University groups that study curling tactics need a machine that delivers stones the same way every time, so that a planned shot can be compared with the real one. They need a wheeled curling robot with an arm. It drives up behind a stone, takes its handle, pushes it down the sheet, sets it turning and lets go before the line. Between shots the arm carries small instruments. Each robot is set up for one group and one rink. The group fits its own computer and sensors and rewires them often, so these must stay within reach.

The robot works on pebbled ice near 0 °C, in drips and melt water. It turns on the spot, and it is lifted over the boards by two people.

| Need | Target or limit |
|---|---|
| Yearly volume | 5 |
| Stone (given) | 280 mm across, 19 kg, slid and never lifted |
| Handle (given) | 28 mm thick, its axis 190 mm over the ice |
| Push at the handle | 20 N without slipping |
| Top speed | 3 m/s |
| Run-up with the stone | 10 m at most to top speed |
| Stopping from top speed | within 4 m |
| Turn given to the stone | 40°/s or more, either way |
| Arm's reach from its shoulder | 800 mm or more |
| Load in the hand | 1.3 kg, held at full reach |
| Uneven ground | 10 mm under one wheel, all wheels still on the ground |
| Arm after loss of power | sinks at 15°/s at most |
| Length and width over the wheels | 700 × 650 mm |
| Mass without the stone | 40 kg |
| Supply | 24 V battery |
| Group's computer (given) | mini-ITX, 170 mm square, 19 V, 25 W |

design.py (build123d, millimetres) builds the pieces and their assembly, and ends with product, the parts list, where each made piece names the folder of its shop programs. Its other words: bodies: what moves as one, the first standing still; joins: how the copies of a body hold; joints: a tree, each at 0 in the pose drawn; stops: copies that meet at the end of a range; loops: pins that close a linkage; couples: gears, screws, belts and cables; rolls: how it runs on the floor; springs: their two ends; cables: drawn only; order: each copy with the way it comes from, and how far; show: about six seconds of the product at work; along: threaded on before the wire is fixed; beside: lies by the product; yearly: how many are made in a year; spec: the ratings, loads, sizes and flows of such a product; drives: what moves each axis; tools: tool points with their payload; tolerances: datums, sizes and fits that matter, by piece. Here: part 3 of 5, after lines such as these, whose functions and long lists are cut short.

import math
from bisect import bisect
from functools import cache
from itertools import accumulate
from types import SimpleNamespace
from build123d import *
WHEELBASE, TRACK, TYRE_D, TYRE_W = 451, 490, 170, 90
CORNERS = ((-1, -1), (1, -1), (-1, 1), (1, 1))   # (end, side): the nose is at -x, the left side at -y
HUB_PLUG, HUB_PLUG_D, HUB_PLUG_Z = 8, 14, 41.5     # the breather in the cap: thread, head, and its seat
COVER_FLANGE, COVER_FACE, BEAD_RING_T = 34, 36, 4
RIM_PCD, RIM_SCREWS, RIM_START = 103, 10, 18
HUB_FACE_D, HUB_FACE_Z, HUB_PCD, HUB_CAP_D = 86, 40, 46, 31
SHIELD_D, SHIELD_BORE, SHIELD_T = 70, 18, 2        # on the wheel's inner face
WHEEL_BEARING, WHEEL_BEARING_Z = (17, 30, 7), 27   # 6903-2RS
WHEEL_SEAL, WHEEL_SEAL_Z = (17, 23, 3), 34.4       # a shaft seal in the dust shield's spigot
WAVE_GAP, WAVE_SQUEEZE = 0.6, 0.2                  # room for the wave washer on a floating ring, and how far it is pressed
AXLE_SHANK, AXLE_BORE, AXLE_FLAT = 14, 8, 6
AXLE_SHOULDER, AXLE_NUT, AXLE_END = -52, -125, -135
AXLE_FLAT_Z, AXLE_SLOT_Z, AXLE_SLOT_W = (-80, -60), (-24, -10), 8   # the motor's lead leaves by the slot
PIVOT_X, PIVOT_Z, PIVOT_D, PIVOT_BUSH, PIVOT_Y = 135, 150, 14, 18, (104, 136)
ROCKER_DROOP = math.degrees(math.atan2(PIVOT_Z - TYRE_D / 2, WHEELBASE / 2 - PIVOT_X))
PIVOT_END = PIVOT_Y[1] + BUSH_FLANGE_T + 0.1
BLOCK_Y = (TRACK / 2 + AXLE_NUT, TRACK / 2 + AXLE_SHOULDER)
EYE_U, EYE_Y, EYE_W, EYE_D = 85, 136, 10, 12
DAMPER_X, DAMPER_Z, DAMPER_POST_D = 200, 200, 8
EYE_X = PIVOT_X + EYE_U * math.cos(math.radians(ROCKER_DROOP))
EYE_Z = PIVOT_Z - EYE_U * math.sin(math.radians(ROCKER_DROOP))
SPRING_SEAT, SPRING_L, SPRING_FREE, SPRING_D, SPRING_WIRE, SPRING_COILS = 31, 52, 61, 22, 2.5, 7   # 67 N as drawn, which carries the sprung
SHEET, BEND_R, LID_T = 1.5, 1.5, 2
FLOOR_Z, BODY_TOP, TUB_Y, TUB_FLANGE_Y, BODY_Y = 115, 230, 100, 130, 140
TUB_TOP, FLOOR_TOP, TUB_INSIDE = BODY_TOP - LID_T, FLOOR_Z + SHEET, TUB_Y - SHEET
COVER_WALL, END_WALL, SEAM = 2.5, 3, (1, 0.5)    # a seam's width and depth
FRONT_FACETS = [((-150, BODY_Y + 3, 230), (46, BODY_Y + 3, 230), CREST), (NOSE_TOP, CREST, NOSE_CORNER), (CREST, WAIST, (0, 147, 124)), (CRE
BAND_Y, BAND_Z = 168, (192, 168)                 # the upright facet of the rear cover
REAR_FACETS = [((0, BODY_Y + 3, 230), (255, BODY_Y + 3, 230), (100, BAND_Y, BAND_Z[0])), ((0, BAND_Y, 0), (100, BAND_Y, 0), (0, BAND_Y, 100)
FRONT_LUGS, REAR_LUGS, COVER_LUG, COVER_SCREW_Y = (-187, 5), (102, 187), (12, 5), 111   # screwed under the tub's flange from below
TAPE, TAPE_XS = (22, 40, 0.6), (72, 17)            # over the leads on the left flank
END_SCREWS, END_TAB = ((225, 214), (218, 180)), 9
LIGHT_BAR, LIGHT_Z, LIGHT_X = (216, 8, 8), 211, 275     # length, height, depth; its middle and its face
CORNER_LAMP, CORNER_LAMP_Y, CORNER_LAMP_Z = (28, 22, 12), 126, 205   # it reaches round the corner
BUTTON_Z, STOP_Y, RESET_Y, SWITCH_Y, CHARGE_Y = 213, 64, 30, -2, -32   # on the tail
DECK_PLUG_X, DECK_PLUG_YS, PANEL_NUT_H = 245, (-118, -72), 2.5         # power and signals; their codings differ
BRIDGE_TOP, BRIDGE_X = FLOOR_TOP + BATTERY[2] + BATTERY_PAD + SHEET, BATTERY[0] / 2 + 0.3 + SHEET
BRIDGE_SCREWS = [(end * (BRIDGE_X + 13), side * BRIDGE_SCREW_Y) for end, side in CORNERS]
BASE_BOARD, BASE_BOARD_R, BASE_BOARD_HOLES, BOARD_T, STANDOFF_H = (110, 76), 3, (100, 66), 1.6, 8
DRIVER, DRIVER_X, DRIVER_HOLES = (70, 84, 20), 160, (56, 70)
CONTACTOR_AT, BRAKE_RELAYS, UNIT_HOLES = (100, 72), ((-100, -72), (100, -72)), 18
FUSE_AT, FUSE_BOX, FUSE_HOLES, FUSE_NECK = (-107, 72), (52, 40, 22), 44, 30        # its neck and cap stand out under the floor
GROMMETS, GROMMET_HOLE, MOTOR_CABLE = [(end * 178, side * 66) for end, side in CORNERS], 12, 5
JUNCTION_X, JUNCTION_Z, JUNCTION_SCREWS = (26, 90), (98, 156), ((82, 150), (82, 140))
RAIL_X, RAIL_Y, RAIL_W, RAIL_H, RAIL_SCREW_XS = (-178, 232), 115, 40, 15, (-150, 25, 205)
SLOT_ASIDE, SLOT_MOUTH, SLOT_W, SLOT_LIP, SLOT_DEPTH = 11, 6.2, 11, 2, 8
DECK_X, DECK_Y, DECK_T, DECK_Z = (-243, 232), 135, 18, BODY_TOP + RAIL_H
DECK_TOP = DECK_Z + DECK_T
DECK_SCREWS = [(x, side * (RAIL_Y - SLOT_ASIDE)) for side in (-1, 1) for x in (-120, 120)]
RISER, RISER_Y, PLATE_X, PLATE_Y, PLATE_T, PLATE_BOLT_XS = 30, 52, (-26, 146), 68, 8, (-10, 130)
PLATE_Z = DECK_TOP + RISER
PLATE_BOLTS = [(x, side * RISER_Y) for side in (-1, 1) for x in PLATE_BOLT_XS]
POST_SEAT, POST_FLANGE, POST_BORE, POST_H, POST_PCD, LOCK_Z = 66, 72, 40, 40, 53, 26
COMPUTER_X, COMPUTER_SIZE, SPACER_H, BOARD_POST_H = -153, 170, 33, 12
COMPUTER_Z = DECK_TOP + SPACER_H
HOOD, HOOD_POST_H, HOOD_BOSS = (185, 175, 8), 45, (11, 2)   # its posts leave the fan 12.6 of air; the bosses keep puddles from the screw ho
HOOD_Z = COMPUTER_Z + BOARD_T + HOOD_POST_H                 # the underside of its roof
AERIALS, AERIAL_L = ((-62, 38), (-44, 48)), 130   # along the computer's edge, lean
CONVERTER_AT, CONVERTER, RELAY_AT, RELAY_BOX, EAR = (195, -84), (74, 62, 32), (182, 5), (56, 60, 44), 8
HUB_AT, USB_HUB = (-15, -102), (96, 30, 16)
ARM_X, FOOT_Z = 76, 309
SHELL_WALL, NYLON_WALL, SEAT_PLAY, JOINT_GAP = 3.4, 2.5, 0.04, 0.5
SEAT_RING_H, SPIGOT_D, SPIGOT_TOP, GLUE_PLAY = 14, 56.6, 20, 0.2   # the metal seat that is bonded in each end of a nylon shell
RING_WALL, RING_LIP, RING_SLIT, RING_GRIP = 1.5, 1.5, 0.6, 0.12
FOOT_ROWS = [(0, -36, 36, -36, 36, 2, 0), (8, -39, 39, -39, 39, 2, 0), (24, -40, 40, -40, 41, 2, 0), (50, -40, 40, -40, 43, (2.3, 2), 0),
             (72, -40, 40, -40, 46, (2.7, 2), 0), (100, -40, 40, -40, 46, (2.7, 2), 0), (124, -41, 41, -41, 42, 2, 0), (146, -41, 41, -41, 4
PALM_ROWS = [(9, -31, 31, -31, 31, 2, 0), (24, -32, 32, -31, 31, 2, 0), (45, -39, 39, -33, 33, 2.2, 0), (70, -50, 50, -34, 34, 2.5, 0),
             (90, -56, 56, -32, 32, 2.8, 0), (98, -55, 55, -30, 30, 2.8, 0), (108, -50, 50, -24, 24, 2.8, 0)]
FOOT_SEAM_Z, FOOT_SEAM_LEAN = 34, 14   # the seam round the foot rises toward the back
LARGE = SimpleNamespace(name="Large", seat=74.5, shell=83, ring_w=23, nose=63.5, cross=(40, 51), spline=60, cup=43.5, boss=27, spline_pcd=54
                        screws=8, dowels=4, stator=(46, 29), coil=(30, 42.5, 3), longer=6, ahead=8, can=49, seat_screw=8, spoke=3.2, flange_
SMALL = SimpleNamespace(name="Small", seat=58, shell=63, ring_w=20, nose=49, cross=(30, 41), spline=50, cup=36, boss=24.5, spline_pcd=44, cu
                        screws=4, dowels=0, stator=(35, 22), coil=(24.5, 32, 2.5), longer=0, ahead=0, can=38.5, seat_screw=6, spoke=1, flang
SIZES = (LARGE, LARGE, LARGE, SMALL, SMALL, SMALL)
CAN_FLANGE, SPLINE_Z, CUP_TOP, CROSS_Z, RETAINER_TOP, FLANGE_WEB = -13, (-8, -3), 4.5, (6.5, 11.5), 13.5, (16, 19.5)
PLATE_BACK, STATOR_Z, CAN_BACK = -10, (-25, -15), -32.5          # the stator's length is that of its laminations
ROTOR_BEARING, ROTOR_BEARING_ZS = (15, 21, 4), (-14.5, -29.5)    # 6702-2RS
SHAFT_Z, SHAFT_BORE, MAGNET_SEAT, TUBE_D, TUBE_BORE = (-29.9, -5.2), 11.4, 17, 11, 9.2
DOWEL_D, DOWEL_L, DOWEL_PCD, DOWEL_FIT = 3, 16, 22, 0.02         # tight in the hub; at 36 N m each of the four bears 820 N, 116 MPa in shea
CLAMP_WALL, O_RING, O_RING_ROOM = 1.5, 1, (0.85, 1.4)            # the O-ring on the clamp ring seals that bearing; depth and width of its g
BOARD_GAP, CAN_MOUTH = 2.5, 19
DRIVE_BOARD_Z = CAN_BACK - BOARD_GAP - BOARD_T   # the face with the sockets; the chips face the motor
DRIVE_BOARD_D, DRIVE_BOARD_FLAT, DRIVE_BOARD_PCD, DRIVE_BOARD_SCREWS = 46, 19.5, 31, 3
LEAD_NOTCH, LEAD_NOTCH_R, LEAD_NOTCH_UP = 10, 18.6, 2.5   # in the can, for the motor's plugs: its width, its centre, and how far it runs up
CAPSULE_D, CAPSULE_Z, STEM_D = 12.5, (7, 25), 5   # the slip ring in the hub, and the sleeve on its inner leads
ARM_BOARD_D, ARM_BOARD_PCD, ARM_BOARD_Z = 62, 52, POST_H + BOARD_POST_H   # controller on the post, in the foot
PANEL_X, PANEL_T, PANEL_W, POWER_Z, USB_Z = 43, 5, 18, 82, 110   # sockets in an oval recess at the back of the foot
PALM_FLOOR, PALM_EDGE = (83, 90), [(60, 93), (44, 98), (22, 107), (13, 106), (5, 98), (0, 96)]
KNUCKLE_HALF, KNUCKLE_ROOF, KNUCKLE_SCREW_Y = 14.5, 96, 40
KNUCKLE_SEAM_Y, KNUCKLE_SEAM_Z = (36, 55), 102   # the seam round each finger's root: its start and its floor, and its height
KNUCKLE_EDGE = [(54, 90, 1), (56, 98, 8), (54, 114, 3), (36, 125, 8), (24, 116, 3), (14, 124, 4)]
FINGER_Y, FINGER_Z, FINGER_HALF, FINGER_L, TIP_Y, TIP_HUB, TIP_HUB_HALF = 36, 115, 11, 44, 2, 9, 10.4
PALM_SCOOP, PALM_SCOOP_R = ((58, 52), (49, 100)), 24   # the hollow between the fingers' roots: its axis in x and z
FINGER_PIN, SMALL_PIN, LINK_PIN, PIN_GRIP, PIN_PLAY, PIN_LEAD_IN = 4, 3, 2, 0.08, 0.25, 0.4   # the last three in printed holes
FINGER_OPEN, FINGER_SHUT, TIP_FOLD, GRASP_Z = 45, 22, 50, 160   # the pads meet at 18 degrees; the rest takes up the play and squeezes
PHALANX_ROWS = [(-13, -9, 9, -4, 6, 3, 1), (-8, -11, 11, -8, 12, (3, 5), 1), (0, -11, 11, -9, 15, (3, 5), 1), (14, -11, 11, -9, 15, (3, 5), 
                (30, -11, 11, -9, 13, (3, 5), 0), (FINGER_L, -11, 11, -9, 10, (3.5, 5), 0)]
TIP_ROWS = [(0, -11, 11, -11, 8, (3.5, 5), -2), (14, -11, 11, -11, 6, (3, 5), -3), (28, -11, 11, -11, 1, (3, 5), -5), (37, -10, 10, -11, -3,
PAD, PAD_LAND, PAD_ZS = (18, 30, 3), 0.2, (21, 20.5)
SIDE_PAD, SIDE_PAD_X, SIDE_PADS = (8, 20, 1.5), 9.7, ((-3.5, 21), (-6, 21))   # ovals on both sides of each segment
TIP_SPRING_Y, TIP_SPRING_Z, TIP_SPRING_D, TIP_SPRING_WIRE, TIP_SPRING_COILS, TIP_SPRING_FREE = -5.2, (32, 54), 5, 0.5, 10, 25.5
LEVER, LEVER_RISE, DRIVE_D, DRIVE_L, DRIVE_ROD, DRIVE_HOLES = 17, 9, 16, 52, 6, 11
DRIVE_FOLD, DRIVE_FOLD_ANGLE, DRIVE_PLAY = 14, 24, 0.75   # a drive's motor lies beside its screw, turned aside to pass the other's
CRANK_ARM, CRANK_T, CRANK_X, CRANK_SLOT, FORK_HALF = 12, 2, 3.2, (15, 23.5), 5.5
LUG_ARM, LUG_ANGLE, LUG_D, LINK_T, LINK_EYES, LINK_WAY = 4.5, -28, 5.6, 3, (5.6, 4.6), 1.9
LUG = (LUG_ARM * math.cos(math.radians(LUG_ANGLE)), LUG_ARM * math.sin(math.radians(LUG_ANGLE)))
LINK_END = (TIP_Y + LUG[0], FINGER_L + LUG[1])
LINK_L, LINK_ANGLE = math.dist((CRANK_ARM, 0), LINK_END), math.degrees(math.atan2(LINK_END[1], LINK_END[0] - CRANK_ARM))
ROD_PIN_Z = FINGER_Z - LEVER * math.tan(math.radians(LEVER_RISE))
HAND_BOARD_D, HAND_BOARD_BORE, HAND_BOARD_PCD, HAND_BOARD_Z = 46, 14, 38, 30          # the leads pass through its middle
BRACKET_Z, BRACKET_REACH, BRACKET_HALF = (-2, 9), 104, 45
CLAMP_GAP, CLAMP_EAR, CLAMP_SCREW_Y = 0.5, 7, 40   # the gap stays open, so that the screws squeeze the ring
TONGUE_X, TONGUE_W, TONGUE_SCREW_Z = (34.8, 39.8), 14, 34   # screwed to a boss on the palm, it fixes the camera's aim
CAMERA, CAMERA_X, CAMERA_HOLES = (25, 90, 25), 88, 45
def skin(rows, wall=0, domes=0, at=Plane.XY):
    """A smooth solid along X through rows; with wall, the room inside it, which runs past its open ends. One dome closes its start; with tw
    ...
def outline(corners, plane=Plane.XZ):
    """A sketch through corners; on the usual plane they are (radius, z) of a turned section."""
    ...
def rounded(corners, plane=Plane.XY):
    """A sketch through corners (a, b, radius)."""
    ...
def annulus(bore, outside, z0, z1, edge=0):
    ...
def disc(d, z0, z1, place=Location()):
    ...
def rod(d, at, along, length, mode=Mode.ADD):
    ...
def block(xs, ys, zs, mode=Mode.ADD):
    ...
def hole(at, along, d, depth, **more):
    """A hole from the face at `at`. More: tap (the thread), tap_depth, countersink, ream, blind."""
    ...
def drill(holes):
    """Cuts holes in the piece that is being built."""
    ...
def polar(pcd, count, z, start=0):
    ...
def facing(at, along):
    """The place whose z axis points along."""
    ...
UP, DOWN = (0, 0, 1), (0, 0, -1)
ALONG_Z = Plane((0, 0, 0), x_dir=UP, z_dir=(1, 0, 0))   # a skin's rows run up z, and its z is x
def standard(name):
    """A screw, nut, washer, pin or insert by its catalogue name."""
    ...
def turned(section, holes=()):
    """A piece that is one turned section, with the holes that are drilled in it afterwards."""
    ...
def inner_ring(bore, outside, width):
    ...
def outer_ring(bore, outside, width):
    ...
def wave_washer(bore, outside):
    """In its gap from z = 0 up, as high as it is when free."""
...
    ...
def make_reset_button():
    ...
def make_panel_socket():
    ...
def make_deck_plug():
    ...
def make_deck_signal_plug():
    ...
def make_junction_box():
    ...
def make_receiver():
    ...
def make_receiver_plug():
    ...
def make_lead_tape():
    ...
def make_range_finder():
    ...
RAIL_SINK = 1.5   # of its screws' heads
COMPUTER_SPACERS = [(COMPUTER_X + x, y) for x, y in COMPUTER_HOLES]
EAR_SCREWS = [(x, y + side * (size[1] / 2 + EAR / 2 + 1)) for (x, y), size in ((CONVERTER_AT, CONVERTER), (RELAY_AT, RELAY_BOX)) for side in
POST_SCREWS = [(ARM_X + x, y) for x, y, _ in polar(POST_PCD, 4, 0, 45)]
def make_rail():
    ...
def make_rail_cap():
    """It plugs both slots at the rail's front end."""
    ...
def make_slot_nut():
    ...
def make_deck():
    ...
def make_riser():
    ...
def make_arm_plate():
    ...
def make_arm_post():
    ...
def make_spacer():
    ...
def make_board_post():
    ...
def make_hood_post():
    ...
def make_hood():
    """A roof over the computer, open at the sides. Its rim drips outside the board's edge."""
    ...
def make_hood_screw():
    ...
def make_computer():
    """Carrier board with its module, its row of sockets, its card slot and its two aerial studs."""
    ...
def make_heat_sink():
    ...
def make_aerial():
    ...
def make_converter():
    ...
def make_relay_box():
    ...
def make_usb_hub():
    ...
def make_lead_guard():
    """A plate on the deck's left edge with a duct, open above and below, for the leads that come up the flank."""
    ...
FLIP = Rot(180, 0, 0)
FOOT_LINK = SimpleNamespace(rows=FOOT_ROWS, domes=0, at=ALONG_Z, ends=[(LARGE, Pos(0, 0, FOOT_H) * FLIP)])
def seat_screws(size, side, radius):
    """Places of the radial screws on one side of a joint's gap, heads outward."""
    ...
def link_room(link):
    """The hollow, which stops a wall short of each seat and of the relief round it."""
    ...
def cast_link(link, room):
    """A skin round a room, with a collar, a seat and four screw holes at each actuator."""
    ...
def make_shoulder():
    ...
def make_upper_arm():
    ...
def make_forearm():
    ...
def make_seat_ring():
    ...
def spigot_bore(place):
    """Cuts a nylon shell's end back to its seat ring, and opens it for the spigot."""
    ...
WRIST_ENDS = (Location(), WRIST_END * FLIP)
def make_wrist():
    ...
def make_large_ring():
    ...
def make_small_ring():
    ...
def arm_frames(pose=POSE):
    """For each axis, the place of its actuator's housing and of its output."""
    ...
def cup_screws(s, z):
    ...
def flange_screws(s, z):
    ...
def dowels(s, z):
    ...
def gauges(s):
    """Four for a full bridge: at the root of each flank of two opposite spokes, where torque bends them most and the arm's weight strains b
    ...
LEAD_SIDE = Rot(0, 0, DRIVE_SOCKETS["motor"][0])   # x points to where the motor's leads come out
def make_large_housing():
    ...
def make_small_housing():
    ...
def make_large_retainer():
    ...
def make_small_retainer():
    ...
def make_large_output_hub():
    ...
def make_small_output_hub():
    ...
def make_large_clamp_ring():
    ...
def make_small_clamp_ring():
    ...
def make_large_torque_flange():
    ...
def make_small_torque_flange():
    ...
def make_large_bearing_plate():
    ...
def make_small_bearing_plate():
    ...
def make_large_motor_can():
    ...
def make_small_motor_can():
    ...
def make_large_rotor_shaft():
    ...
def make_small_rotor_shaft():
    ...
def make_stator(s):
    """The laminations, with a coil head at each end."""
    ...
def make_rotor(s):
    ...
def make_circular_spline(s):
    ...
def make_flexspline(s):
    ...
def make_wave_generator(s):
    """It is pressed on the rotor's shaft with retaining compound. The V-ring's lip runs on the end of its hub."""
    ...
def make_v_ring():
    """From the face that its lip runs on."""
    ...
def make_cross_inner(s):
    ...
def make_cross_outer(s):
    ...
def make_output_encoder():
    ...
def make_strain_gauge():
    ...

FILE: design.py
def make_board_insulator():
    """A thin ring, open for the motor's leads, whose three bosses hold the board off the can."""
    with BuildPart() as ring:
        revolve(outline(annulus(DRIVE_BOARD_PCD - 4, DRIVE_BOARD_PCD + 4, CAN_BACK - 0.8, CAN_BACK)), Axis.Z)
        with Locations(LEAD_SIDE * Pos(DRIVE_BOARD_PCD / 2, 0, CAN_BACK)):
            Box(LEAD_NOTCH, LEAD_NOTCH, 4, mode=Mode.SUBTRACT)
        bosses = polar(DRIVE_BOARD_PCD, DRIVE_BOARD_SCREWS, CAN_BACK)
        for p in bosses:
            rod(5, p, DOWN, BOARD_GAP)
        drill([hole(p, DOWN, 2.3, BOARD_GAP) for p in bosses])
    return ring.part


def make_slip_ring_case():
    (low, high), r = CAPSULE_Z, STEM_D / 2 + 0.05
    return turned([(r, low), (CAPSULE_D / 2, low, 0.3), (CAPSULE_D / 2, high, 0.3), (0, high), (0, high - 4), (r, high - 4)])


def make_slip_ring_core(s):
    """With the sleeve on its leads, which is soft enough to take up the hub's run-out."""
    return turned(annulus(0, STEM_D, DRIVE_BOARD_Z - s.longer - 1, CAPSULE_Z[1] - 4.1))


def make_stem_bush():
    """Slit, it goes round the slip ring's leads once their plugs have passed the board."""
    r, bore = TUBE_BORE / 2, STEM_D / 2 - 0.1
    return turned([(bore, BOARD_T), (r + 0.15, BOARD_T, 0.3), (r + 0.15, 0), (r + 0.8, 0), (r + 0.8, -0.6), (bore, -0.6)])


def round_board(d, pcd, screws, screw_hole, bore=0):
    return turned(annulus(bore, d, 0, BOARD_T), [hole(p, UP, screw_hole, BOARD_T) for p in polar(pcd, screws, 0)])


def make_drive_board():
    with BuildPart() as board:
        add(round_board(DRIVE_BOARD_D, DRIVE_BOARD_PCD, DRIVE_BOARD_SCREWS, 2.2, TUBE_BORE))
        split(bisect_by=Plane(LEAD_SIDE * Plane.YZ.offset(DRIVE_BOARD_FLAT).location), keep=Keep.BOTTOM)
    return board.part


def make_wrist_drive_board():
    """The drive board with the shunt for a small motor."""
    return make_drive_board()


def make_arm_board():
    return round_board(ARM_BOARD_D, ARM_BOARD_PCD, 3, 3.2)


def make_hand_board():
    return round_board(HAND_BOARD_D, HAND_BOARD_PCD, 2, 3.2, HAND_BOARD_BORE)


def insert_holes(places, along, thread=3, length=4, through=None):
    return [h for p in places for h in (hole(p, along, thread + 1, length), hole(p, along, thread + 0.3, through or length + 2.5))]


LOCK_SEAT = 39.8   # where the heads of the two screws lie that lock the foot on its post
FOOT_HOLES = [*(hole((PANEL_X, 0, z), (-1, 0, 0), 12.3, PANEL_T) for z in (POWER_Z, USB_Z)), *(hole((0, side * LOCK_SEAT, LOCK_Z), (0, -side, 0), 6.2, 9, countersink=13.44) for side in (-1, 1))]
FOOT_BORE = POST_SEAT + SEAT_PLAY


def foot_room():
    """It begins over the post, and leaves a flat pad for the sockets' nuts."""
    pad = Solid.make_box(20, PANEL_W + 6, USB_Z - POWER_Z + PANEL_W + 4, Plane((PANEL_X - PANEL_T, -PANEL_W / 2 - 3, POWER_Z - PANEL_W / 2 - 2)))
    return link_room(FOOT_LINK).split(Plane.XY.offset(POST_H)).cut(pad)


def foot_seam():
    wide, deep = SEAM
    return disc(2 * LARGE.shell, 0, wide, Pos(0, 0, FOOT_SEAM_Z) * Rot(0, -FOOT_SEAM_LEAN, 0)).cut(skin(FOOT_ROWS, deep, at=ALONG_Z))


def make_foot():
    with BuildPart() as foot:
        cast_link(FOOT_LINK, foot_room())
        add(foot_seam(), mode=Mode.SUBTRACT)
        revolve(outline([(0, 0), (FOOT_BORE / 2 + 0.5, 0), (FOOT_BORE / 2, 0.5), (FOOT_BORE / 2, POST_H + 1), (0, POST_H + 1)]), Axis.Z, mode=Mode.SUBTRACT)
        with BuildSketch(Plane.YZ.offset(PANEL_X)) as recess, Locations((0, (POWER_Z + USB_Z) / 2)):
            SlotCenterToCenter(USB_Z - POWER_Z, PANEL_W, rotation=90)
        extrude(recess.sketch, 5, mode=Mode.SUBTRACT)
        drill(FOOT_HOLES)
    return foot.part


def make_power_plug():
    return panel_part(12, 10, [(8, 0), (8, 6), (7, 6), (7, 10), (8, 10), (8, 26), (6.5, 28), (6.5, 38), (4.5, 42)])


def make_usb_plug():
    return panel_part(12, 10, [(7.5, 0), (7.5, 3), (4.5, 3), (4.5, 14), (3, 20)])


# ================================================================ hand
def both_sides(half):
    return [*half, *((-c[0], *c[1:]) for c in reversed(half) if c[0])]


DRIVE_Y = FINGER_Y - LEVER
DRIVE_SCREWS = [(end * DRIVE_HOLES / 2, side * DRIVE_Y) for side in (-1, 1) for end in (-1, 1)]
ACROSS_FINGER = Plane((0, 0, 0), x_dir=UP, z_dir=(0, 1, 0))
# Each pin goes in from the finger's +x side, through holes that are lined up on a drift, and is pressed until the ram meets the face or its step
KNUCKLE_PINS = [hole((side * KNUCKLE_HALF, side * FINGER_Y, FINGER_Z), (-side, 0, 0), FINGER_PIN - PIN_GRIP, 2 * KNUCKLE_HALF, countersink=FINGER_PIN + 2 * PIN_LEAD_IN) for side in (-1, 1)]
ALONG_LINK = Plane.YZ.location * Pos(CRANK_ARM, 0) * Rot(0, 0, LINK_ANGLE)


def palm_scoops(r):
    return [Solid.make_cylinder(r, 70, Plane((side * x0, 0, z0), z_dir=(side * (x1 - x0), 0, z1 - z0))) for side in (-1, 1) for (x0, z0), (x1, z1) in [PALM_SCOOP]]


def drive_plan(play=0):
    """Round the screw, at the origin, and the motor beside it."""
    return Rot(0, 0, DRIVE_FOLD_ANGLE) * Pos(0, -DRIVE_FOLD / 2) * SlotCenterToCenter(DRIVE_FOLD, DRIVE_D + 2 * play, rotation=90)


DRIVE_PLAN, DRIVE_WAY = drive_plan(), Pos(0, DRIVE_Y, PALM_FLOOR[1]) * drive_plan(DRIVE_PLAY)


def make_palm():
    room = skin(PALM_ROWS, NYLON_WALL, at=ALONG_Z).split(Plane.XY.offset(PALM_FLOOR[0]), Keep.BOTTOM).split(Plane.XY.offset(SPIGOT_TOP + 1))
    with BuildPart() as palm:
        add(skin(PALM_ROWS, at=ALONG_Z))
        add([*palm_scoops(PALM_SCOOP_R), room.cut(*palm_scoops(PALM_SCOOP_R + NYLON_WALL))], mode=Mode.SUBTRACT)
        spigot_bore(Location())
        extrude(outline([(60, 120), *both_sides(PALM_EDGE), (-60, 120)], Plane.YZ), 40, both=True, mode=Mode.SUBTRACT)
        block((-KNUCKLE_HALF - 0.3, KNUCKLE_HALF + 0.3), (-60, 60), (PALM_FLOOR[1], 120), Mode.SUBTRACT)
        for side in (-1, 1):
            block((side * (HAND_BOARD_PCD / 2 - 4), side * 30), (-4, 4), (HAND_BOARD_Z, HAND_BOARD_Z + 8))
        for turn in (0, 180):
            extrude(Rot(0, 0, turn) * DRIVE_WAY, 10, dir=DOWN, mode=Mode.SUBTRACT)
        rod(TONGUE_W - 4, (TONGUE_X[0], 0, TONGUE_SCREW_Z), (-1, 0, 0), 4.5)
        drill([*insert_holes(polar(HAND_BOARD_PCD, 2, HAND_BOARD_Z), UP), *insert_holes([(TONGUE_X[0], 0, TONGUE_SCREW_Z)], (-1, 0, 0)),
               *insert_holes([(0, side * KNUCKLE_SCREW_Y, PALM_FLOOR[1]) for side in (-1, 1)], DOWN, through=PALM_FLOOR[1] - PALM_FLOOR[0])])
    return palm.part


def make_knuckle():
    inside = FINGER_HALF + 0.3
    with BuildPart() as knuckle:
        extrude(rounded(both_sides(KNUCKLE_EDGE), Plane.YZ), KNUCKLE_HALF, both=True)
        extrude(outline(both_sides([(52, KNUCKLE_ROOF), (52, 107), (60, 115), (60, 130)]), Plane.YZ), inside, both=True, mode=Mode.SUBTRACT)
        extrude(outline(both_sides([(inside, FINGER_Z + 5), (inside + 1, FINGER_Z + 10)])), 60, both=True, mode=Mode.SUBTRACT)   # the fork's lead-in
        for side in (-1, 1):
            near, far = (side * y for y in KNUCKLE_SEAM_Y)
            band = (KNUCKLE_SEAM_Z, KNUCKLE_SEAM_Z + SEAM[0])
            block((-KNUCKLE_HALF, KNUCKLE_HALF), (far, side * 60), band, Mode.SUBTRACT)
            for face in (-1, 1):
                block((face * KNUCKLE_HALF, face * (KNUCKLE_HALF - SEAM[1])), (near, far), band, Mode.SUBTRACT)
        drill([*KNUCKLE_PINS, *(hole((0, side * y, PALM_FLOOR[1]), UP, d, 6) for side in (-1, 1) for y, d in ((KNUCKLE_SCREW_Y, 3.4), (DRIVE_Y, DRIVE_ROD + 0.6))),
               *(hole((*p, PALM_FLOOR[1]), UP, 2.3, 6) for p in DRIVE_SCREWS), *(hole((-KNUCKLE_HALF, side * DRIVE_Y, ROD_PIN_Z), (1, 0, 0), SMALL_PIN + 0.4, 2 * KNUCKLE_HALF) for side in (-1, 1))])
    return knuckle.part


def fold_gap(z, y, way):
    """The wedge that lets the tip fold inward."""
    rise = 20 * math.tan(math.radians(TIP_FOLD / 2 + 1))
    extrude(outline([(y, z), (y - 20, z + way * rise), (y - 20, z - way), (y, z - way)], Plane.YZ), FINGER_HALF + 1, both=True, mode=Mode.SUBTRACT)


def pad_seats(face, z, side_pad):
    """A flat land for the pad, and a recess in each side for an oval one."""
    block((-PAD[0] / 2, PAD[0] / 2), (face - PAD_LAND, face + 3), (z - PAD[1] / 2, z + PAD[1] / 2))
    for side in (-1, 1):
        with BuildSketch(Plane.YZ.offset(side * SIDE_PAD_X)) as oval, Locations(side_pad):
            SlotOverall(SIDE_PAD[1] + 0.4, SIDE_PAD[0] + 0.4, rotation=90)
        extrude(oval.sketch, 3, dir=(side, 0, 0), mode=Mode.SUBTRACT)


def across_finger(y, z, d, half=FINGER_HALF):
    return hole((half, y, z), (-1, 0, 0), d, half + FINGER_HALF + 1, countersink=d + 2 * PIN_LEAD_IN)


def make_phalanx():
    """About its pivot, with y outward: a fork for the crank, a way for the link, and a fork for the tip."""
    slot = FORK_HALF + 0.3
    with BuildPart() as finger:
        add(skin(PHALANX_ROWS, at=ACROSS_FINGER))
        pad_seats(PHALANX_ROWS[-1][3], PAD_ZS[0], SIDE_PADS[0])
        block((-FORK_HALF, FORK_HALF), (-10, 16), (-14, 8), Mode.SUBTRACT)
        fold_gap(FINGER_L, TIP_Y, -1)
        rod(TIP_HUB, (-TIP_HUB_HALF, TIP_Y, FINGER_L), (1, 0, 0), 2 * TIP_HUB_HALF)
        rod(TIP_HUB + 0.8, (-slot, TIP_Y, FINGER_L), (1, 0, 0), 2 * slot, Mode.SUBTRACT)
        block((-slot, slot), (TIP_Y, 16), (FINGER_L - 5.5, FINGER_L + 1), Mode.SUBTRACT)
        extrude(outline([(0, -3), (LINK_L, -3.4), (LINK_L, 3.4), (0, 3)], Plane(ALONG_LINK)), LINK_WAY, both=True, mode=Mode.SUBTRACT)
        rod(TIP_SPRING_D + 0.6, (0, TIP_SPRING_Y, TIP_SPRING_Z[0]), UP, 14, Mode.SUBTRACT)
        drill([across_finger(0, 0, FINGER_PIN + PIN_PLAY), across_finger(TIP_Y, FINGER_L, SMALL_PIN - PIN_GRIP, TIP_HUB_HALF), across_finger(*LINK_END, LINK_PIN + 0.4)])
    return finger.part


def make_finger_tip():
    with BuildPart() as tip:
        add(skin(TIP_ROWS, at=ACROSS_FINGER))
        pad_seats(TIP_ROWS[0][3], PAD_ZS[1], SIDE_PADS[1])
        fold_gap(0, 0, 1)
        for side in (-1, 1):
            rod(TIP_HUB + 0.8, (side * FORK_HALF, 0, 0), (side, 0, 0), FINGER_HALF, Mode.SUBTRACT)
        rod(TIP_HUB, (-FORK_HALF, 0, 0), (1, 0, 0), 2 * FORK_HALF)
        rod(LUG_D, (-FORK_HALF, *LUG), (1, 0, 0), 2 * FORK_HALF)
        block((-FORK_HALF, FORK_HALF), (0, LUG[0] + LUG_D / 2), (LUG[1], 1))
        block((-LINK_WAY, LINK_WAY), (-5, 9), (-6, 1), Mode.SUBTRACT)
        rod(TIP_SPRING_D + 0.6, (0, TIP_SPRING_Y - TIP_Y, TIP_SPRING_Z[1] - FINGER_L), DOWN, 15, Mode.SUBTRACT)
        drill([across_finger(0, 0, SMALL_PIN + PIN_PLAY, FORK_HALF), across_finger(*LUG, LINK_PIN - PIN_GRIP, FORK_HALF)])
    return tip.part


# The crank lies along its slot, which points to -x
CRANK_PIN_AT = polar(2 * CRANK_ARM, 1, CRANK_T, -LEVER_RISE)[0]
CRANK_PLAN = [(-CRANK_SLOT[1] - 2.5, -4.2, 3), (0, -6.5, 10), (14.5, -5.5, 3), (15.2, 1, 3), (0, 6.3, 10), (-CRANK_SLOT[1] - 2.5, 4.2, 3)]
CRANK_SLOT_PLAN = [(-x, side * (SMALL_PIN + 0.3) / 2, 1.5) for x, side in ((CRANK_SLOT[1], -1), (CRANK_SLOT[0], -1), (CRANK_SLOT[0], 1), (CRANK_SLOT[1], 1))]
CRANK_HOLES = [hole((0, 0, CRANK_T), DOWN, FINGER_PIN + 0.1, CRANK_T, countersink=FINGER_PIN + 0.7), hole(CRANK_PIN_AT, DOWN, SMALL_PIN - 0.2, CRANK_T, ream=SMALL_PIN, countersink=SMALL_PIN + 0.6)]
LINK_PLAN = [(x, side * d / 2, d / 2 - 0.2) for x, d, sides in ((-LINK_EYES[0] / 2, LINK_EYES[0], (1, -1)), (LINK_L + LINK_EYES[1] / 2, LINK_EYES[1], (-1, 1))) for side in sides]
LINK_HOLES = [hole((x, 0, LINK_T), DOWN, d + 0.1, LINK_T, countersink=d + 0.7) for x, d in ((0, SMALL_PIN), (LINK_L, LINK_PIN))]

def make_finger_crank():
    with BuildPart() as crank:
        extrude(rounded(CRANK_PLAN), CRANK_T, dir=UP)
        extrude(rounded(CRANK_SLOT_PLAN), CRANK_T, dir=UP, mode=Mode.SUBTRACT)
        drill(CRANK_HOLES)
    return crank.part


def make_finger_link():
    return plate(LINK_PLAN, LINK_T, LINK_HOLES)


PAD_PLAN = [(end * PAD[0] / 2, side * PAD[1] / 2, 4) for end, side in ((-1, -1), (1, -1), (1, 1), (-1, 1))]
SIDE_PAD_PLAN = [(end * SIDE_PAD[0] / 2, side * SIDE_PAD[1] / 2, SIDE_PAD[0] / 2 - 0.2) for end, side in ((-1, -1), (1, -1), (1, 1), (-1, 1))]
DRIVE_TAPS = [hole((end * DRIVE_HOLES / 2, 0, PALM_FLOOR[1]), DOWN, 2, 5.5) for end in (-1, 1)]
ROD_SHUT, ROD_OPEN = (FINGER_Z + LEVER * math.tan(math.radians(a - LEVER_RISE)) - ROD_PIN_Z for a in (-FINGER_SHUT, FINGER_OPEN))
ROD_TOP = 68


def make_finger_pad():
    return plate(PAD_PLAN, PAD[2])


def make_side_pad():
    return plate(SIDE_PAD_PLAN, SIDE_PAD[2])


def make_tip_spring():
    return turned(annulus(TIP_SPRING_D - 2 * TIP_SPRING_WIRE, TIP_SPRING_D, 0, TIP_SPRING_Z[1] - TIP_SPRING_Z[0]))


def make_finger_drive():
    """A motor of 36 and its gearhead of 12 lie beside the lead screw, and turn it by spur gears at the back; the nut on the rod runs between the ends of the bore."""
    front, r = PALM_FLOOR[1], DRIVE_ROD / 2
    with BuildPart() as drive:
        extrude(Pos(0, 0, front) * DRIVE_PLAN, DRIVE_L, dir=DOWN)
        chamfer(drive.edges().group_by(Axis.Z)[0], 1)
        revolve(outline([(0, front), (r + 0.03, front), (r + 0.03, ROD_TOP + 3 + ROD_OPEN), (r + 1, ROD_TOP + 3 + ROD_OPEN), (r + 1, ROD_TOP + ROD_SHUT), (0, ROD_TOP + ROD_SHUT)]), Axis.Z, mode=Mode.SUBTRACT)
        drill(DRIVE_TAPS)
    return drive.part


def make_finger_rod():
    r = DRIVE_ROD / 2
    return turned([(0, ROD_TOP), (r + 0.95, ROD_TOP), (r + 0.95, ROD_TOP + 3), (r, ROD_TOP + 3), (r, ROD_PIN_Z + 3.5, 1), (0, ROD_PIN_Z + 3.5)], [hole((-r, 0, ROD_PIN_Z), (1, 0, 0), SMALL_PIN, DRIVE_ROD)])


CAMERA_TAPS = [hole((0, side * CAMERA_HOLES / 2, 0), UP, 3, 6) for side in (-1, 1)]
BRACKET_MIDDLE, BRACKET_BORE = sum(BRACKET_Z) / 2, SMALL.shell + 2 * (RING_LIP + RING_WALL)


def make_camera_bracket():
    low, high = BRACKET_Z
    with BuildPart() as bracket:
        with BuildSketch(Plane.XY.offset(low)):
            with Locations((CLAMP_GAP, 0)):
                Rectangle(BRACKET_REACH - CLAMP_GAP, 2 * BRACKET_HALF, align=(Align.MIN, Align.CENTER))
            fillet(vertices().group_by(Axis.X)[-1], 6)
            Circle(BRACKET_BORE / 2, mode=Mode.SUBTRACT)
        extrude(amount=high - low)
        block((42, CAMERA_X - 16), (5 - BRACKET_HALF, BRACKET_HALF - 5), (low + 3, high), Mode.SUBTRACT)
        block(TONGUE_X, (-TONGUE_W / 2, TONGUE_W / 2), (high, TONGUE_SCREW_Z + TONGUE_W / 2))
        drill([hole((TONGUE_X[1], 0, TONGUE_SCREW_Z), (-1, 0, 0), 3.2, TONGUE_X[1] - TONGUE_X[0], countersink=6.72),
               *(hole((9, side * BRACKET_HALF, BRACKET_MIDDLE), (0, -side, 0), 4, BRACKET_HALF - CLAMP_SCREW_Y + 1.5) for side in (-1, 1)),
               *(hole((CAMERA_X, side * CAMERA_HOLES / 2, low), UP, 3.4, high - low, countersink=6.72) for side in (-1, 1)),
               *insert_holes([(CLAMP_GAP, side * CLAMP_SCREW_Y, BRACKET_MIDDLE) for side in (-1, 1)], (1, 0, 0))])
    return bracket.part


def make_bracket_cap():
    low, high = BRACKET_Z
    with BuildPart() as cap:
        with BuildSketch(Plane.XY.offset(low)):
            Circle(BRACKET_BORE / 2 + 4)
            RectangleRounded(2 * CLAMP_EAR, 2 * BRACKET_HALF, 1)
            Circle(BRACKET_BORE / 2, mode=Mode.SUBTRACT)
        extrude(amount=high - low)
        split(bisect_by=Plane.YZ.offset(-CLAMP_GAP), keep=Keep.BOTTOM)
        for side in (-1, 1):
            rod(6.4, (-CLAMP_EAR, side * CLAMP_SCREW_Y, BRACKET_MIDDLE), (-1, 0, 0), 20, Mode.SUBTRACT)
        drill([hole((-CLAMP_EAR, side * CLAMP_SCREW_Y, BRACKET_MIDDLE), (1, 0, 0), 3.4, CLAMP_EAR) for side in (-1, 1)])
    return cap.part


def make_camera():
    """A stereo depth camera that looks down past the fingers."""
    with BuildPart() as camera:
        add(case(CAMERA, 7, CAMERA_TAPS))
        fillet(camera.edges().group_by(Axis.Z)[-1], 2)
        with Locations(*((0, y, CAMERA[2]) for y in (-32, -17, 4, 33))):
            Cylinder(4, 2, mode=Mode.SUBTRACT)
        block((CAMERA[0] / 2 - 1, CAMERA[0] / 2), (-26, 12), (5, 8), Mode.SUBTRACT)
    return camera.part


def make_handle_sensor():
    return case((26, 13, 10), 2)


# ================================================================ places
HOUSINGS, OUTPUTS = arm_frames()
STACKS, STACKS_OUT = ([place * Pos(0, 0, size.ahead) for size, place in zip(SIZES, places)] for places in (HOUSINGS, OUTPUTS))
BACKS, BACKS_OUT = ([place * Pos(0, 0, -size.longer) for size, place in zip(SIZES, places)] for places in (STACKS, STACKS_OUT))   # for what lies behind the motor
SHOULDER, HAND = HOUSINGS[1] * Rot(0, 180, 0), OUTPUTS[5]
ROCKERS = [Plane((end * PIVOT_X, 0, PIVOT_Z), x_dir=(u := Vector(end * math.cos(math.radians(ROCKER_DROOP)), 0, -math.sin(math.radians(ROCKER_DROOP)))), z_dir=u.cross(Vector(0, side, 0))).location
           for end, side in CORNERS]
HUBS = [Vector(end * WHEELBASE / 2, side * TRACK / 2, TYRE_D / 2) for end, side in CORNERS]
AXLES = [Plane(hub, x_dir=Plane(rocker).x_dir, z_dir=(0, side, 0)).location for hub, rocker, (end, side) in zip(HUBS, ROCKERS, CORNERS)]
WHEELS = [Plane(hub, x_dir=(1, 0, 0), z_dir=(0, side, 0)).location for hub, (end, side) in zip(HUBS, CORNERS)]
WHEEL_SIDES = [wheel * turn for wheel in WHEELS for turn in (Location(), FLIP)]
PIVOTS = [facing((end * PIVOT_X, 0, PIVOT_Z), (0, side, 0)) for end, side in CORNERS]
DAMPER_TOPS = [facing((end * DAMPER_X, 0, DAMPER_Z), (0, side, 0)) for end, side in CORNERS]
DAMPERS = [Plane((end * EYE_X, side * EYE_Y, EYE_Z), x_dir=Vector(0, 1, 0).cross(w := Vector(end * (DAMPER_X - EYE_X), 0, DAMPER_Z - EYE_Z)), z_dir=w).location for end, side in CORNERS]
NOSE = Rot(0, 0, 180)
END_POSTS = [(end * x, side, z) for end in (-1, 1) for side in (-1, 1) for x, z in END_SCREWS]
BASE_BOARD_Z = BRIDGE_TOP - SHEET + STANDOFF_H
COMPUTER = Pos(COMPUTER_X, 0, COMPUTER_Z)
FOOT = Pos(ARM_X, 0, FOOT_Z)
LOCKS = [FOOT * facing((0, side * LOCK_SEAT, LOCK_Z), (0, side, 0)) for side in (-1, 1)]
BAND = Plane((112, -BAND_Y, 182.5), x_dir=(1, 0, 0), z_dir=(0, -1, 0)).location


def on_left(facet, x, z):
    """The place at x and z on a facet of a left cover, with z outward."""
    a, b, c = (Vector(p[0], -p[1], p[2]) for p in facet)
    normal = (b - a).cross(c - a).normalized()
    normal *= -math.copysign(1, normal.Y)
    return Plane((x, a.Y - (normal.X * (x - a.X) + normal.Z * (z - a.Z)) / normal.Y, z), x_dir=Vector(UP).cross(normal), z_dir=normal).location


RANGE_FINDER = on_left(REAR_FACETS[0], 180, 220)
TAPES = [on_left(REAR_FACETS[0], TAPE_XS[0], 211), on_left(FRONT_FACETS[2], TAPE_XS[1], 154)]
FINGERS = [HAND * Rot(0, 0, turn) * Pos(0, FINGER_Y, FINGER_Z) for turn in (0, 180)]
TIPS = [finger * Pos(0, TIP_Y, FINGER_L) for finger in FINGERS]
FINGER_DRIVES = [HAND * Rot(0, 0, turn) * Pos(0, DRIVE_Y, 0) for turn in (0, 180)]
ALONG_X = Rot(0, 90, 0)
PADS = [place * Pos(0, face - PAD_LAND, z) * Rot(90, 0, 0) for pair in zip(FINGERS, TIPS) for place, face, z in zip(pair, (PHALANX_ROWS[-1][3], TIP_ROWS[0][3]), PAD_ZS)]
OVALS = [place * Pos(x, *at) * Plane.YZ.location for pair in zip(FINGERS, TIPS) for place, at in zip(pair, SIDE_PADS) for x in (-SIDE_PAD_X - SIDE_PAD[2], SIDE_PAD_X)]
# Every screw in metal and each axle nut goes on with medium thread locker; the arm plate has lock nuts. The cup screws are of class 12.9.
SCREWS = {"Rim screw": "ISO4762 M3x16", "Hub screw": "ISO4762 M5x12", "Shield screw": "ISO7380 M5x10", "Axle nut": "ISO4035 M14x1", "Axle set screw": "ISO4026 M6x8",
          "Pivot screw": "ISO7380 M8x55", "Damper washer": "ISO7089 M5", "Damper screw": "ISO7380 M5x55", "Flange nut": "CLINCH M4", "Bridge nut": "CLINCH M4",
          "Floor screw": "ISO7380 M4x8", "Bridge standoff": f"STANDOFF M3x{STANDOFF_H}", "Base board screw": "ISO7380 M3x6", "Cover nut": "CLINCH M4", "Cover screw": "ISO4762 M4x8",
          "End insert": "INSERT M4x6", "End screw": "ISO7380 M4x8", "Junction screw": "ISO4762 M4x8", "Rail screw": "ISO10642 M4x20", "Deck screw": "ISO10642 M5x25",
          "Post screw": "ISO4762 M6x20", "Plate bolt": "ISO7380 M6x65", "Plate nut": "ISO7040 M6", "Spacer screw": "ISO7380 M3x25",
          "Ear screw": "WOOD 4x16", "Lock screw": "ISO10642 M6x16", "Arm board screw": "ISO4762 M3x6", "Cup screw": "ISO4762 M3x10", "Spline screw": "ISO4762 M2.5x14",
          "Retainer screw": "ISO4762 M2x6", "Flange screw": "ISO7380 M3x12", "Drive board screw": "ISO4762 M2x8", "Large seat screw": f"ISO10642 M3x{LARGE.seat_screw}",
          "Small seat screw": f"ISO10642 M3x{SMALL.seat_screw}", "Palm insert": "INSERT M3x4", "Hand board screw": "ISO4762 M3x6", "Knuckle screw": "ISO4762 M3x10", "Finger drive screw": "ISO4762 M2x10",
          "Rod pin": f"ISO2338 {SMALL_PIN}x12", "Crank pin": f"ISO2338 {SMALL_PIN}x10", "Bracket insert": "INSERT M3x4", "Bracket screw": "ISO4762 M3x12", "Camera screw": "ISO10642 M3x16",
          "Tongue screw": "ISO10642 M3x10", "Cup dowel": f"ISO2338 {DOWEL_D}x{DOWEL_L}"}
KNURLED_PINS = {"Finger pin": f"{FINGER_PIN}x28", "Tip pin": f"{SMALL_PIN}x20", "Link pin": f"{LINK_PIN}x10"}   # a barbed knurl, 0.2 proud, holds each in the nylon; drawn plain


def each(shape, places):
    """Copies of a shape, or of the standard part of that name."""
    if isinstance(shape, str):
        shape = standard(SCREWS.get(shape) or f"ISO2338 {KNURLED_PINS[shape]}")
    return [place * shape for place in places]


def on_circle(places, pcd, count, z, start=0, turn=Location()):
    return [place * Pos(p) * turn for place in places for p in polar(pcd, count, z, start)]


def in_actuators(ring, z, places, turn=Location()):
    """A ring of screws or dowels in each of the six actuators."""
    return [place * Pos(p) * turn for size, place in zip(SIZES, places) for p in ring(size, z)]


def round_joints(size, axes):
    return [frames[k] * p for k in axes for frames, side in ((HOUSINGS, -1), (OUTPUTS, 1)) for p in seat_screws(size, side, size.shell / 2 - 0.2)]


if __name__ == "__main__":
    BIG, BIG_OUT, WEE, WEE_OUT = STACKS[:3], STACKS_OUT[:3], STACKS[3:], STACKS_OUT[3:]
    ROTOR_BEARINGS = [place * Pos(0, 0, z) for pair in zip(STACKS, BACKS) for place, z in zip(pair, ROTOR_BEARING_ZS)]
    assembly = Compound(children=[
        Location() * make_tub(),  # Tub-1
        Pos(0, 0, TUB_TOP) * make_lid(),  # Lid-1
        *each("Flange nut", [Pos(*p, TUB_TOP - SHEET) * FLIP for p in RAIL_SCREWS]),  # Flange nut
        *each(make_grommet(), [Pos(*p, FLOOR_Z) for p in GROMMETS]),  # Grommet
        *each(make_pivot_bar(), PIVOTS[2:]),  # Pivot bar
        *each(make_damper_bar(), DAMPER_TOPS[2:]),  # Damper bar
        Pos(0, 0, FLOOR_TOP) * make_battery(),  # Battery-1
        Location() * make_battery_bridge(),  # Battery bridge-1
        *each(make_battery_pad(), [facing((0, 0, BRIDGE_TOP - SHEET), DOWN), *(Plane((0, side * TUB_INSIDE, 150), x_dir=(1, 0, 0), z_dir=(0, -side, 0)).location for side in (-1, 1))]),  # Battery pad
        *each("Bridge nut", [Pos(*p, FLOOR_TOP + SHEET) for p in BRIDGE_SCREWS]),  # Bridge nut
        *each("Bridge standoff", [Pos(p) for p in grid(BASE_BOARD_HOLES, BRIDGE_TOP - SHEET)]),  # Bridge standoff
        Pos(0, 0, BASE_BOARD_Z) * make_base_board(),  # Base board-1
        *each("Base board screw", [Pos(p) for p in grid(BASE_BOARD_HOLES, BASE_BOARD_Z + BOARD_T)]),  # Base board screw
        *each(make_wheel_driver(), [Pos(end * DRIVER_X, 0, FLOOR_TOP) for end in (-1, 1)]),  # Wheel driver
        Pos(*CONTACTOR_AT, FLOOR_TOP) * make_contactor(),  # Contactor-1
        Pos(*FUSE_AT, FLOOR_TOP) * make_fuse_holder(),  # Main fuse-1
        Pos(*FUSE_AT, FLOOR_TOP) * make_fuse_cap(),  # Fuse cap-1
        *each(make_brake_relay(), [Pos(*p, FLOOR_TOP) for p in BRAKE_RELAYS]),  # Brake relay
        *each("Floor screw", [Pos(*p, FLOOR_Z) * FLIP for p in DRIVER_SCREWS + UNIT_SCREWS + BRIDGE_SCREWS]),  # Floor screw

        Location() * make_front_cover_left(),  # Left front cover-1
        Location() * make_front_cover_right(),  # Right front cover-1
        Location() * make_rear_cover_left(),  # Left rear cover-1
        Location() * make_rear_cover_right(),  # Right rear cover-1
        *each("Cover nut", [Pos(*p, TUB_TOP - SHEET) * FLIP for p in COVER_SCREWS]),  # Cover nut
        *each("Cover screw", [Pos(*p, COVER_LUG_TOP - COVER_LUG[1]) * FLIP for p in COVER_SCREWS]),  # Cover screw
        NOSE * make_nose(),  # Nose-1
        Location() * make_tail(),  # Tail-1
        *each("End insert", [facing((x, side * (TUB_INSIDE - 0.2), z), (0, side, 0)) for x, side, z in END_POSTS]),  # End insert
        *each("End screw", [facing((x, side * TUB_Y, z), (0, side, 0)) for x, side, z in END_POSTS]),  # End screw
        NOSE * Pos(LIGHT_X, 0, LIGHT_Z) * make_light_bar(),  # Light bar-1
        *each(make_corner_lamp(), [NOSE * Pos(LIGHT_X - 1, side * CORNER_LAMP_Y, CORNER_LAMP_Z) for side in (-1, 1)]),  # Corner lamp
        Pos(TAIL_X, STOP_Y, BUTTON_Z) * ALONG_X * make_stop_button(),  # Stop button-1
        Pos(TAIL_X, RESET_Y, BUTTON_Z) * ALONG_X * make_reset_button(),  # Reset button-1
        Pos(TAIL_X, SWITCH_Y, BUTTON_Z) * ALONG_X * make_main_switch(),  # Main switch-1
        Pos(TAIL_X, CHARGE_Y, BUTTON_Z) * ALONG_X * make_panel_socket(),  # Charging socket-1
        Pos(DECK_PLUG_X, DECK_PLUG_YS[0], BODY_TOP) * make_deck_plug(),  # Deck plug-1
        Pos(DECK_PLUG_X, DECK_PLUG_YS[1], BODY_TOP) * make_deck_signal_plug(),  # Deck signal plug-1
        *each(make_panel_nut(16), [Pos(TAIL_X - END_WALL, y, BUTTON_Z) * ALONG_X for y in (STOP_Y, RESET_Y, SWITCH_Y)]),  # Switch nut
        *each(make_panel_nut(12), [Pos(TAIL_X - END_WALL, CHARGE_Y, BUTTON_Z) * ALONG_X, *(Pos(DECK_PLUG_X, y, BODY_TOP - END_WALL) for y in DECK_PLUG_YS),
                                   *(FOOT * Pos(PANEL_X - PANEL_T, 0, z) * ALONG_X for z in (POWER_Z, USB_Z))]),  # Socket nut
        Location() * make_junction_box(),  # Junction box-1
        *each("Junction screw", [facing((x, -TUB_INSIDE, z), (0, 1, 0)) for x, z in JUNCTION_SCREWS]),  # Junction screw
        BAND * make_receiver(),  # Receiver-1
        BAND * Pos(-16, 0, 0) * make_receiver_plug(),  # Receiver plug-1
        RANGE_FINDER * make_range_finder(),  # Range finder-1
        *each(make_lead_tape(), TAPES),  # Lead tape

        *each(make_pivot_sleeve(), PIVOTS),  # Pivot sleeve
        *each(make_pivot_bush(), PIVOTS),  # Pivot bush
        *each(standard("ISO7093 M8"), [p * Pos(0, 0, PIVOT_END) for p in PIVOTS]),  # Pivot washer
        *each("Pivot screw", [p * Pos(0, 0, PIVOT_END + 2) for p in PIVOTS]),  # Pivot screw
        *each(make_rocker(), ROCKERS),  # Rocker
        *each(make_eye_bolt(), [p * Pos(EYE_U, BLOCK_Y[0], 0) * Rot(90, 0, 0) for p in ROCKERS]),  # Eye bolt
        *each(make_damper_post(), DAMPER_TOPS),  # Damper post
        *each("Damper washer", [p * Pos(0, 0, EYE_Y + EYE_W / 2 + 0.1) for p in DAMPER_TOPS]),  # Damper washer
        *each("Damper screw", [p * Pos(0, 0, EYE_Y + EYE_W / 2 + 1.1) for p in DAMPER_TOPS]),  # Damper screw
        *each(make_damper_body(), DAMPERS),  # Damper body
        *each(make_damper_rod(), DAMPERS),  # Damper rod
        *each(make_preload_ring(), DAMPERS),  # Preload ring
        *each(make_road_spring(), [p * Pos(0, 0, SPRING_SEAT) for p in DAMPERS]),  # Road spring

        *each(make_axle(), AXLES),  # Axle
        *each("Axle nut", [p * Pos(0, 0, AXLE_NUT) * FLIP for p in AXLES]),  # Axle nut
        *each("Axle set screw", [p * Pos(AXLE_FLAT + 8, 0, sum(AXLE_FLAT_Z) / 2) * ALONG_X for p in AXLES]),  # Axle set screw
        *each(make_stator_key(), AXLES),  # Stator key
        *each(make_slot_grommet(), AXLES),  # Slot grommet
        *each(make_lead_bush(), [p * Pos(0, 0, AXLE_END) for p in AXLES]),  # Lead bush
        *each(make_wheel_stator(), AXLES),  # Wheel stator
        *each(make_wheel_magnets(), WHEELS),  # Wheel magnets
        *each(inner_ring(*WHEEL_BEARING), [p * Pos(0, 0, WHEEL_BEARING_Z) for p in WHEEL_SIDES]),  # Wheel bearing inner
        *each(outer_ring(*WHEEL_BEARING), [p * Pos(0, 0, WHEEL_BEARING_Z) for p in WHEEL_SIDES]),  # Wheel bearing outer
        *each(wave_washer(WHEEL_BEARING[0] + 0.2, 2 * INNER_RING_SHOULDER), [p * Pos(0, 0, WHEEL_BEARING_Z - WAVE_GAP) for p in AXLES]),  # Wheel wave washer
        *each(make_rim(), WHEELS),  # Rim
        *each(make_tyre(), WHEELS),  # Tyre
        *each(make_motor_cover(), WHEEL_SIDES),  # Motor cover
        *each(make_dust_shield(), WHEEL_SIDES[1::2]),  # Dust shield
        *each(make_wheel_seal(), [p * Pos(0, 0, WHEEL_SEAL_Z) for p in WHEEL_SIDES[1::2]]),  # Wheel seal
        *each("Shield screw", on_circle(WHEEL_SIDES[1::2], HUB_PCD, 3, COVER_FACE + SHIELD_T, 180)),  # Shield screw
        *each(make_bead_ring(), WHEEL_SIDES),  # Bead ring
        *each("Rim screw", on_circle(WHEEL_SIDES, RIM_PCD, RIM_SCREWS, COVER_FLANGE + BEAD_RING_T, RIM_START)),  # Rim screw
        *each(make_hub_face(), WHEELS),  # Hub face
        *each(make_hub_cap(), WHEELS),  # Hub cap
        *each(make_hub_plug(), [p * Pos(0, 0, HUB_PLUG_Z) for p in WHEELS]),  # Hub plug
        *each("Hub screw", on_circle(WHEELS, HUB_PCD, 3, HUB_FACE_Z, 180)),  # Hub screw

        *each(make_rail(), [Pos(0, side * RAIL_Y, BODY_TOP) for side in (-1, 1)]),  # Rail
        *each("Rail screw", [Pos(*p, DECK_Z - RAIL_SINK) for p in RAIL_SCREWS]),  # Rail screw
        *each(make_rail_cap(), [Pos(RAIL_X[0], side * RAIL_Y, BODY_TOP) for side in (-1, 1)]),  # Rail cap
        *each(make_slot_nut(), [Pos(*p, DECK_Z - SLOT_LIP) * FLIP for p in DECK_SCREWS]),  # Slot nut
        Pos(0, 0, DECK_Z) * make_deck(),  # Deck-1
        *each("Deck screw", [Pos(*p, DECK_TOP) for p in DECK_SCREWS]),  # Deck screw
        *each(make_riser(), [Pos(0, side * RISER_Y, DECK_TOP + RISER / 2) for side in (-1, 1)]),  # Riser
        Pos(0, 0, PLATE_Z) * make_arm_plate(),  # Arm plate-1
        FOOT * make_arm_post(),  # Arm post-1
        *each("Post screw", [Pos(*p, PLATE_Z) * FLIP for p in POST_SCREWS]),  # Post screw
        *each("Plate bolt", [Pos(*p, PLATE_Z + PLATE_T) for p in PLATE_BOLTS]),  # Plate bolt
        *each(standard("ISO7093 M6"), [Pos(*p, DECK_Z) * FLIP for p in PLATE_BOLTS]),  # Plate washer
        *each("Plate nut", [Pos(*p, DECK_Z - 1.6) * FLIP for p in PLATE_BOLTS]),  # Plate nut
        *each(make_spacer(), [Pos(*p, DECK_TOP) for p in COMPUTER_SPACERS]),  # Spacer
        *each("Spacer screw", [Pos(*p, DECK_Z) * FLIP for p in COMPUTER_SPACERS]),  # Spacer screw
        COMPUTER * make_computer(),  # Computer-1
        COMPUTER * Pos(31, 0, 12) * make_heat_sink(),  # Heat sink-1
        *each(make_aerial(), [COMPUTER * Pos(x, -COMPUTER_SIZE / 2 - 9, 8) * Rot(0, lean, 0) for x, lean in AERIALS]),  # Aerial
        *each(make_board_post(), on_circle([FOOT], ARM_BOARD_PCD, 3, POST_H)),  # Board post
        *each(make_hood_post(), [Pos(*p, COMPUTER_Z + BOARD_T) for p in COMPUTER_SPACERS]),  # Hood post
        Pos(COMPUTER_X, 0, HOOD_Z + COVER_WALL - HOOD[2]) * make_hood(),  # Hood-1
        *each(make_hood_screw(), [Pos(*p, HOOD_Z + COVER_WALL + HOOD_BOSS[1]) for p in COMPUTER_SPACERS]),  # Hood screw
        Pos(*CONVERTER_AT, DECK_TOP) * make_converter(),  # Converter-1
        Pos(*RELAY_AT, DECK_TOP) * make_relay_box(),  # Arm supply-1
        *each("Ear screw", [Pos(*p, DECK_TOP + 3) for p in EAR_SCREWS]),  # Ear screw
        Pos(*HUB_AT, DECK_TOP) * make_usb_hub(),  # USB hub-1
        Location() * make_lead_guard(),  # Lead guard-1

        FOOT * make_foot(),  # Foot-1
        *each("Lock screw", LOCKS),  # Lock screw
        FOOT * Pos(0, 0, ARM_BOARD_Z) * make_arm_board(),  # Arm board-1
        *each("Arm board screw", on_circle([FOOT], ARM_BOARD_PCD, 3, ARM_BOARD_Z + BOARD_T)),  # Arm board screw
        FOOT * Pos(PANEL_X, 0, POWER_Z) * ALONG_X * make_power_plug(),  # Arm power plug-1
        FOOT * Pos(PANEL_X, 0, USB_Z) * ALONG_X * make_usb_plug(),  # Arm data plug-1
        SHOULDER * make_shoulder(),  # Shoulder-1
        OUTPUTS[1] * make_upper_arm(),  # Upper arm-1
        OUTPUTS[2] * make_forearm(),  # Forearm-1
        *each(make_wrist(), OUTPUTS[3:5]),  # Wrist
        *each(make_seat_ring(), [*(p * end for p in OUTPUTS[3:5] for end in WRIST_ENDS), HAND]),  # Seat ring
        *each(make_large_ring(), [p * Rot(0, 0, turn) for p, turn in zip(OUTPUTS, (90, 0, 0))]),  # Large ring
        *each(make_small_ring(), WEE_OUT),  # Small ring
        *each("Large seat screw", round_joints(LARGE, range(3))),  # Large seat screw
        *each("Small seat screw", round_joints(SMALL, range(3, 6))),  # Small seat screw

        *each(make_large_housing(), BIG),  # Large housing
        *each(make_large_retainer(), BIG),  # Large retainer
        *each(make_large_bearing_plate(), BIG),  # Large bearing plate
        *each(make_large_motor_can(), BIG),  # Large motor can
        *each(make_stator(LARGE), BIG),  # Large stator
        *each(make_rotor(LARGE), BIG),  # Large rotor
        *each(make_circular_spline(LARGE), BIG),  # Large circular spline
        *each(make_wave_generator(LARGE), BIG),  # Large wave generator
        *each(make_flexspline(LARGE), BIG_OUT),  # Large flexspline
        *each(make_cross_outer(LARGE), BIG),  # Large output bearing outer
        *each(make_cross_inner(LARGE), BIG_OUT),  # Large output bearing inner
        *each(make_large_output_hub(), BIG_OUT),  # Large output hub
        *each(make_large_clamp_ring(), BIG_OUT),  # Large clamp ring
        *each(make_large_torque_flange(), BIG_OUT),  # Large torque flange
        *each(make_small_housing(), WEE),  # Small housing
        *each(make_small_retainer(), WEE),  # Small retainer
        *each(make_small_bearing_plate(), WEE),  # Small bearing plate
        *each(make_small_motor_can(), WEE),  # Small motor can
        *each(make_stator(SMALL), WEE),  # Small stator
        *each(make_rotor(SMALL), WEE),  # Small rotor
        *each(make_circular_spline(SMALL), WEE),  # Small circular spline
        *each(make_wave_generator(SMALL), WEE),  # Small wave generator
        *each(make_flexspline(SMALL), WEE_OUT),  # Small flexspline
        *each(make_cross_outer(SMALL), WEE),  # Small output bearing outer
        *each(make_cross_inner(SMALL), WEE_OUT),  # Small output bearing inner
        *each(make_small_output_hub(), WEE_OUT),  # Small output hub
        *each(make_small_clamp_ring(), WEE_OUT),  # Small clamp ring
        *each(make_small_torque_flange(), WEE_OUT),  # Small torque flange
        *each(make_large_rotor_shaft(), BIG),  # Large rotor shaft
        *each(make_small_rotor_shaft(), WEE),  # Small rotor shaft
        *each(inner_ring(*ROTOR_BEARING), ROTOR_BEARINGS),  # Rotor bearing inner
        *each(outer_ring(*ROTOR_BEARING), ROTOR_BEARINGS),  # Rotor bearing outer

        *each(wave_washer(CAN_MOUTH + 0.2, ROTOR_BEARING[1] - 0.2), [p * Pos(0, 0, ROTOR_BEARING_ZS[1] - WAVE_GAP) for p in BACKS]),  # Rotor wave washer
        *each(make_output_encoder(), BACKS_OUT),  # Output encoder
        *each(make_v_ring(), [p * Pos(0, 0, SHAFT_Z[1]) for p in STACKS_OUT]),  # V-ring
        *each(o_ring(LARGE.cross[0] + 2 * CLAMP_WALL), [p * Pos(0, 0, CROSS_Z[1] + O_RING_ROOM[1] - O_RING / 2) for p in BIG]),  # Large O-ring
        *each(o_ring(SMALL.cross[0] + 2 * CLAMP_WALL), [p * Pos(0, 0, CROSS_Z[1] + O_RING_ROOM[1] - O_RING / 2) for p in WEE]),  # Small O-ring
        *each(make_strain_gauge(), [place * p for size, place in zip(SIZES, STACKS_OUT) for p in gauges(size)]),  # Strain gauge
        *each(make_slip_ring_case(), STACKS_OUT),  # Slip ring case
        *each(make_slip_ring_core(LARGE), BIG),  # Large slip ring core
        *each(make_slip_ring_core(SMALL), WEE),  # Small slip ring core
        *each(make_board_insulator(), BACKS),  # Board insulator
        *each(make_drive_board(), [p * Pos(0, 0, DRIVE_BOARD_Z) for p in BACKS[:3]]),  # Drive board
        *each(make_wrist_drive_board(), [p * Pos(0, 0, DRIVE_BOARD_Z) for p in BACKS[3:]]),  # Wrist drive board
        *each(make_stem_bush(), [p * Pos(0, 0, DRIVE_BOARD_Z) for p in BACKS]),  # Stem bush
        *each("Cup screw", in_actuators(cup_screws, CUP_TOP - 2, STACKS_OUT, FLIP)),  # Cup screw
        *each("Cup dowel", in_actuators(dowels, CUP_TOP - 2, STACKS_OUT)),  # Cup dowel
        *each("Flange screw", [place * Pos(p) for size, place in zip(SIZES, STACKS_OUT) for p in flange_screws(size, size.flange_top)]),  # Flange screw
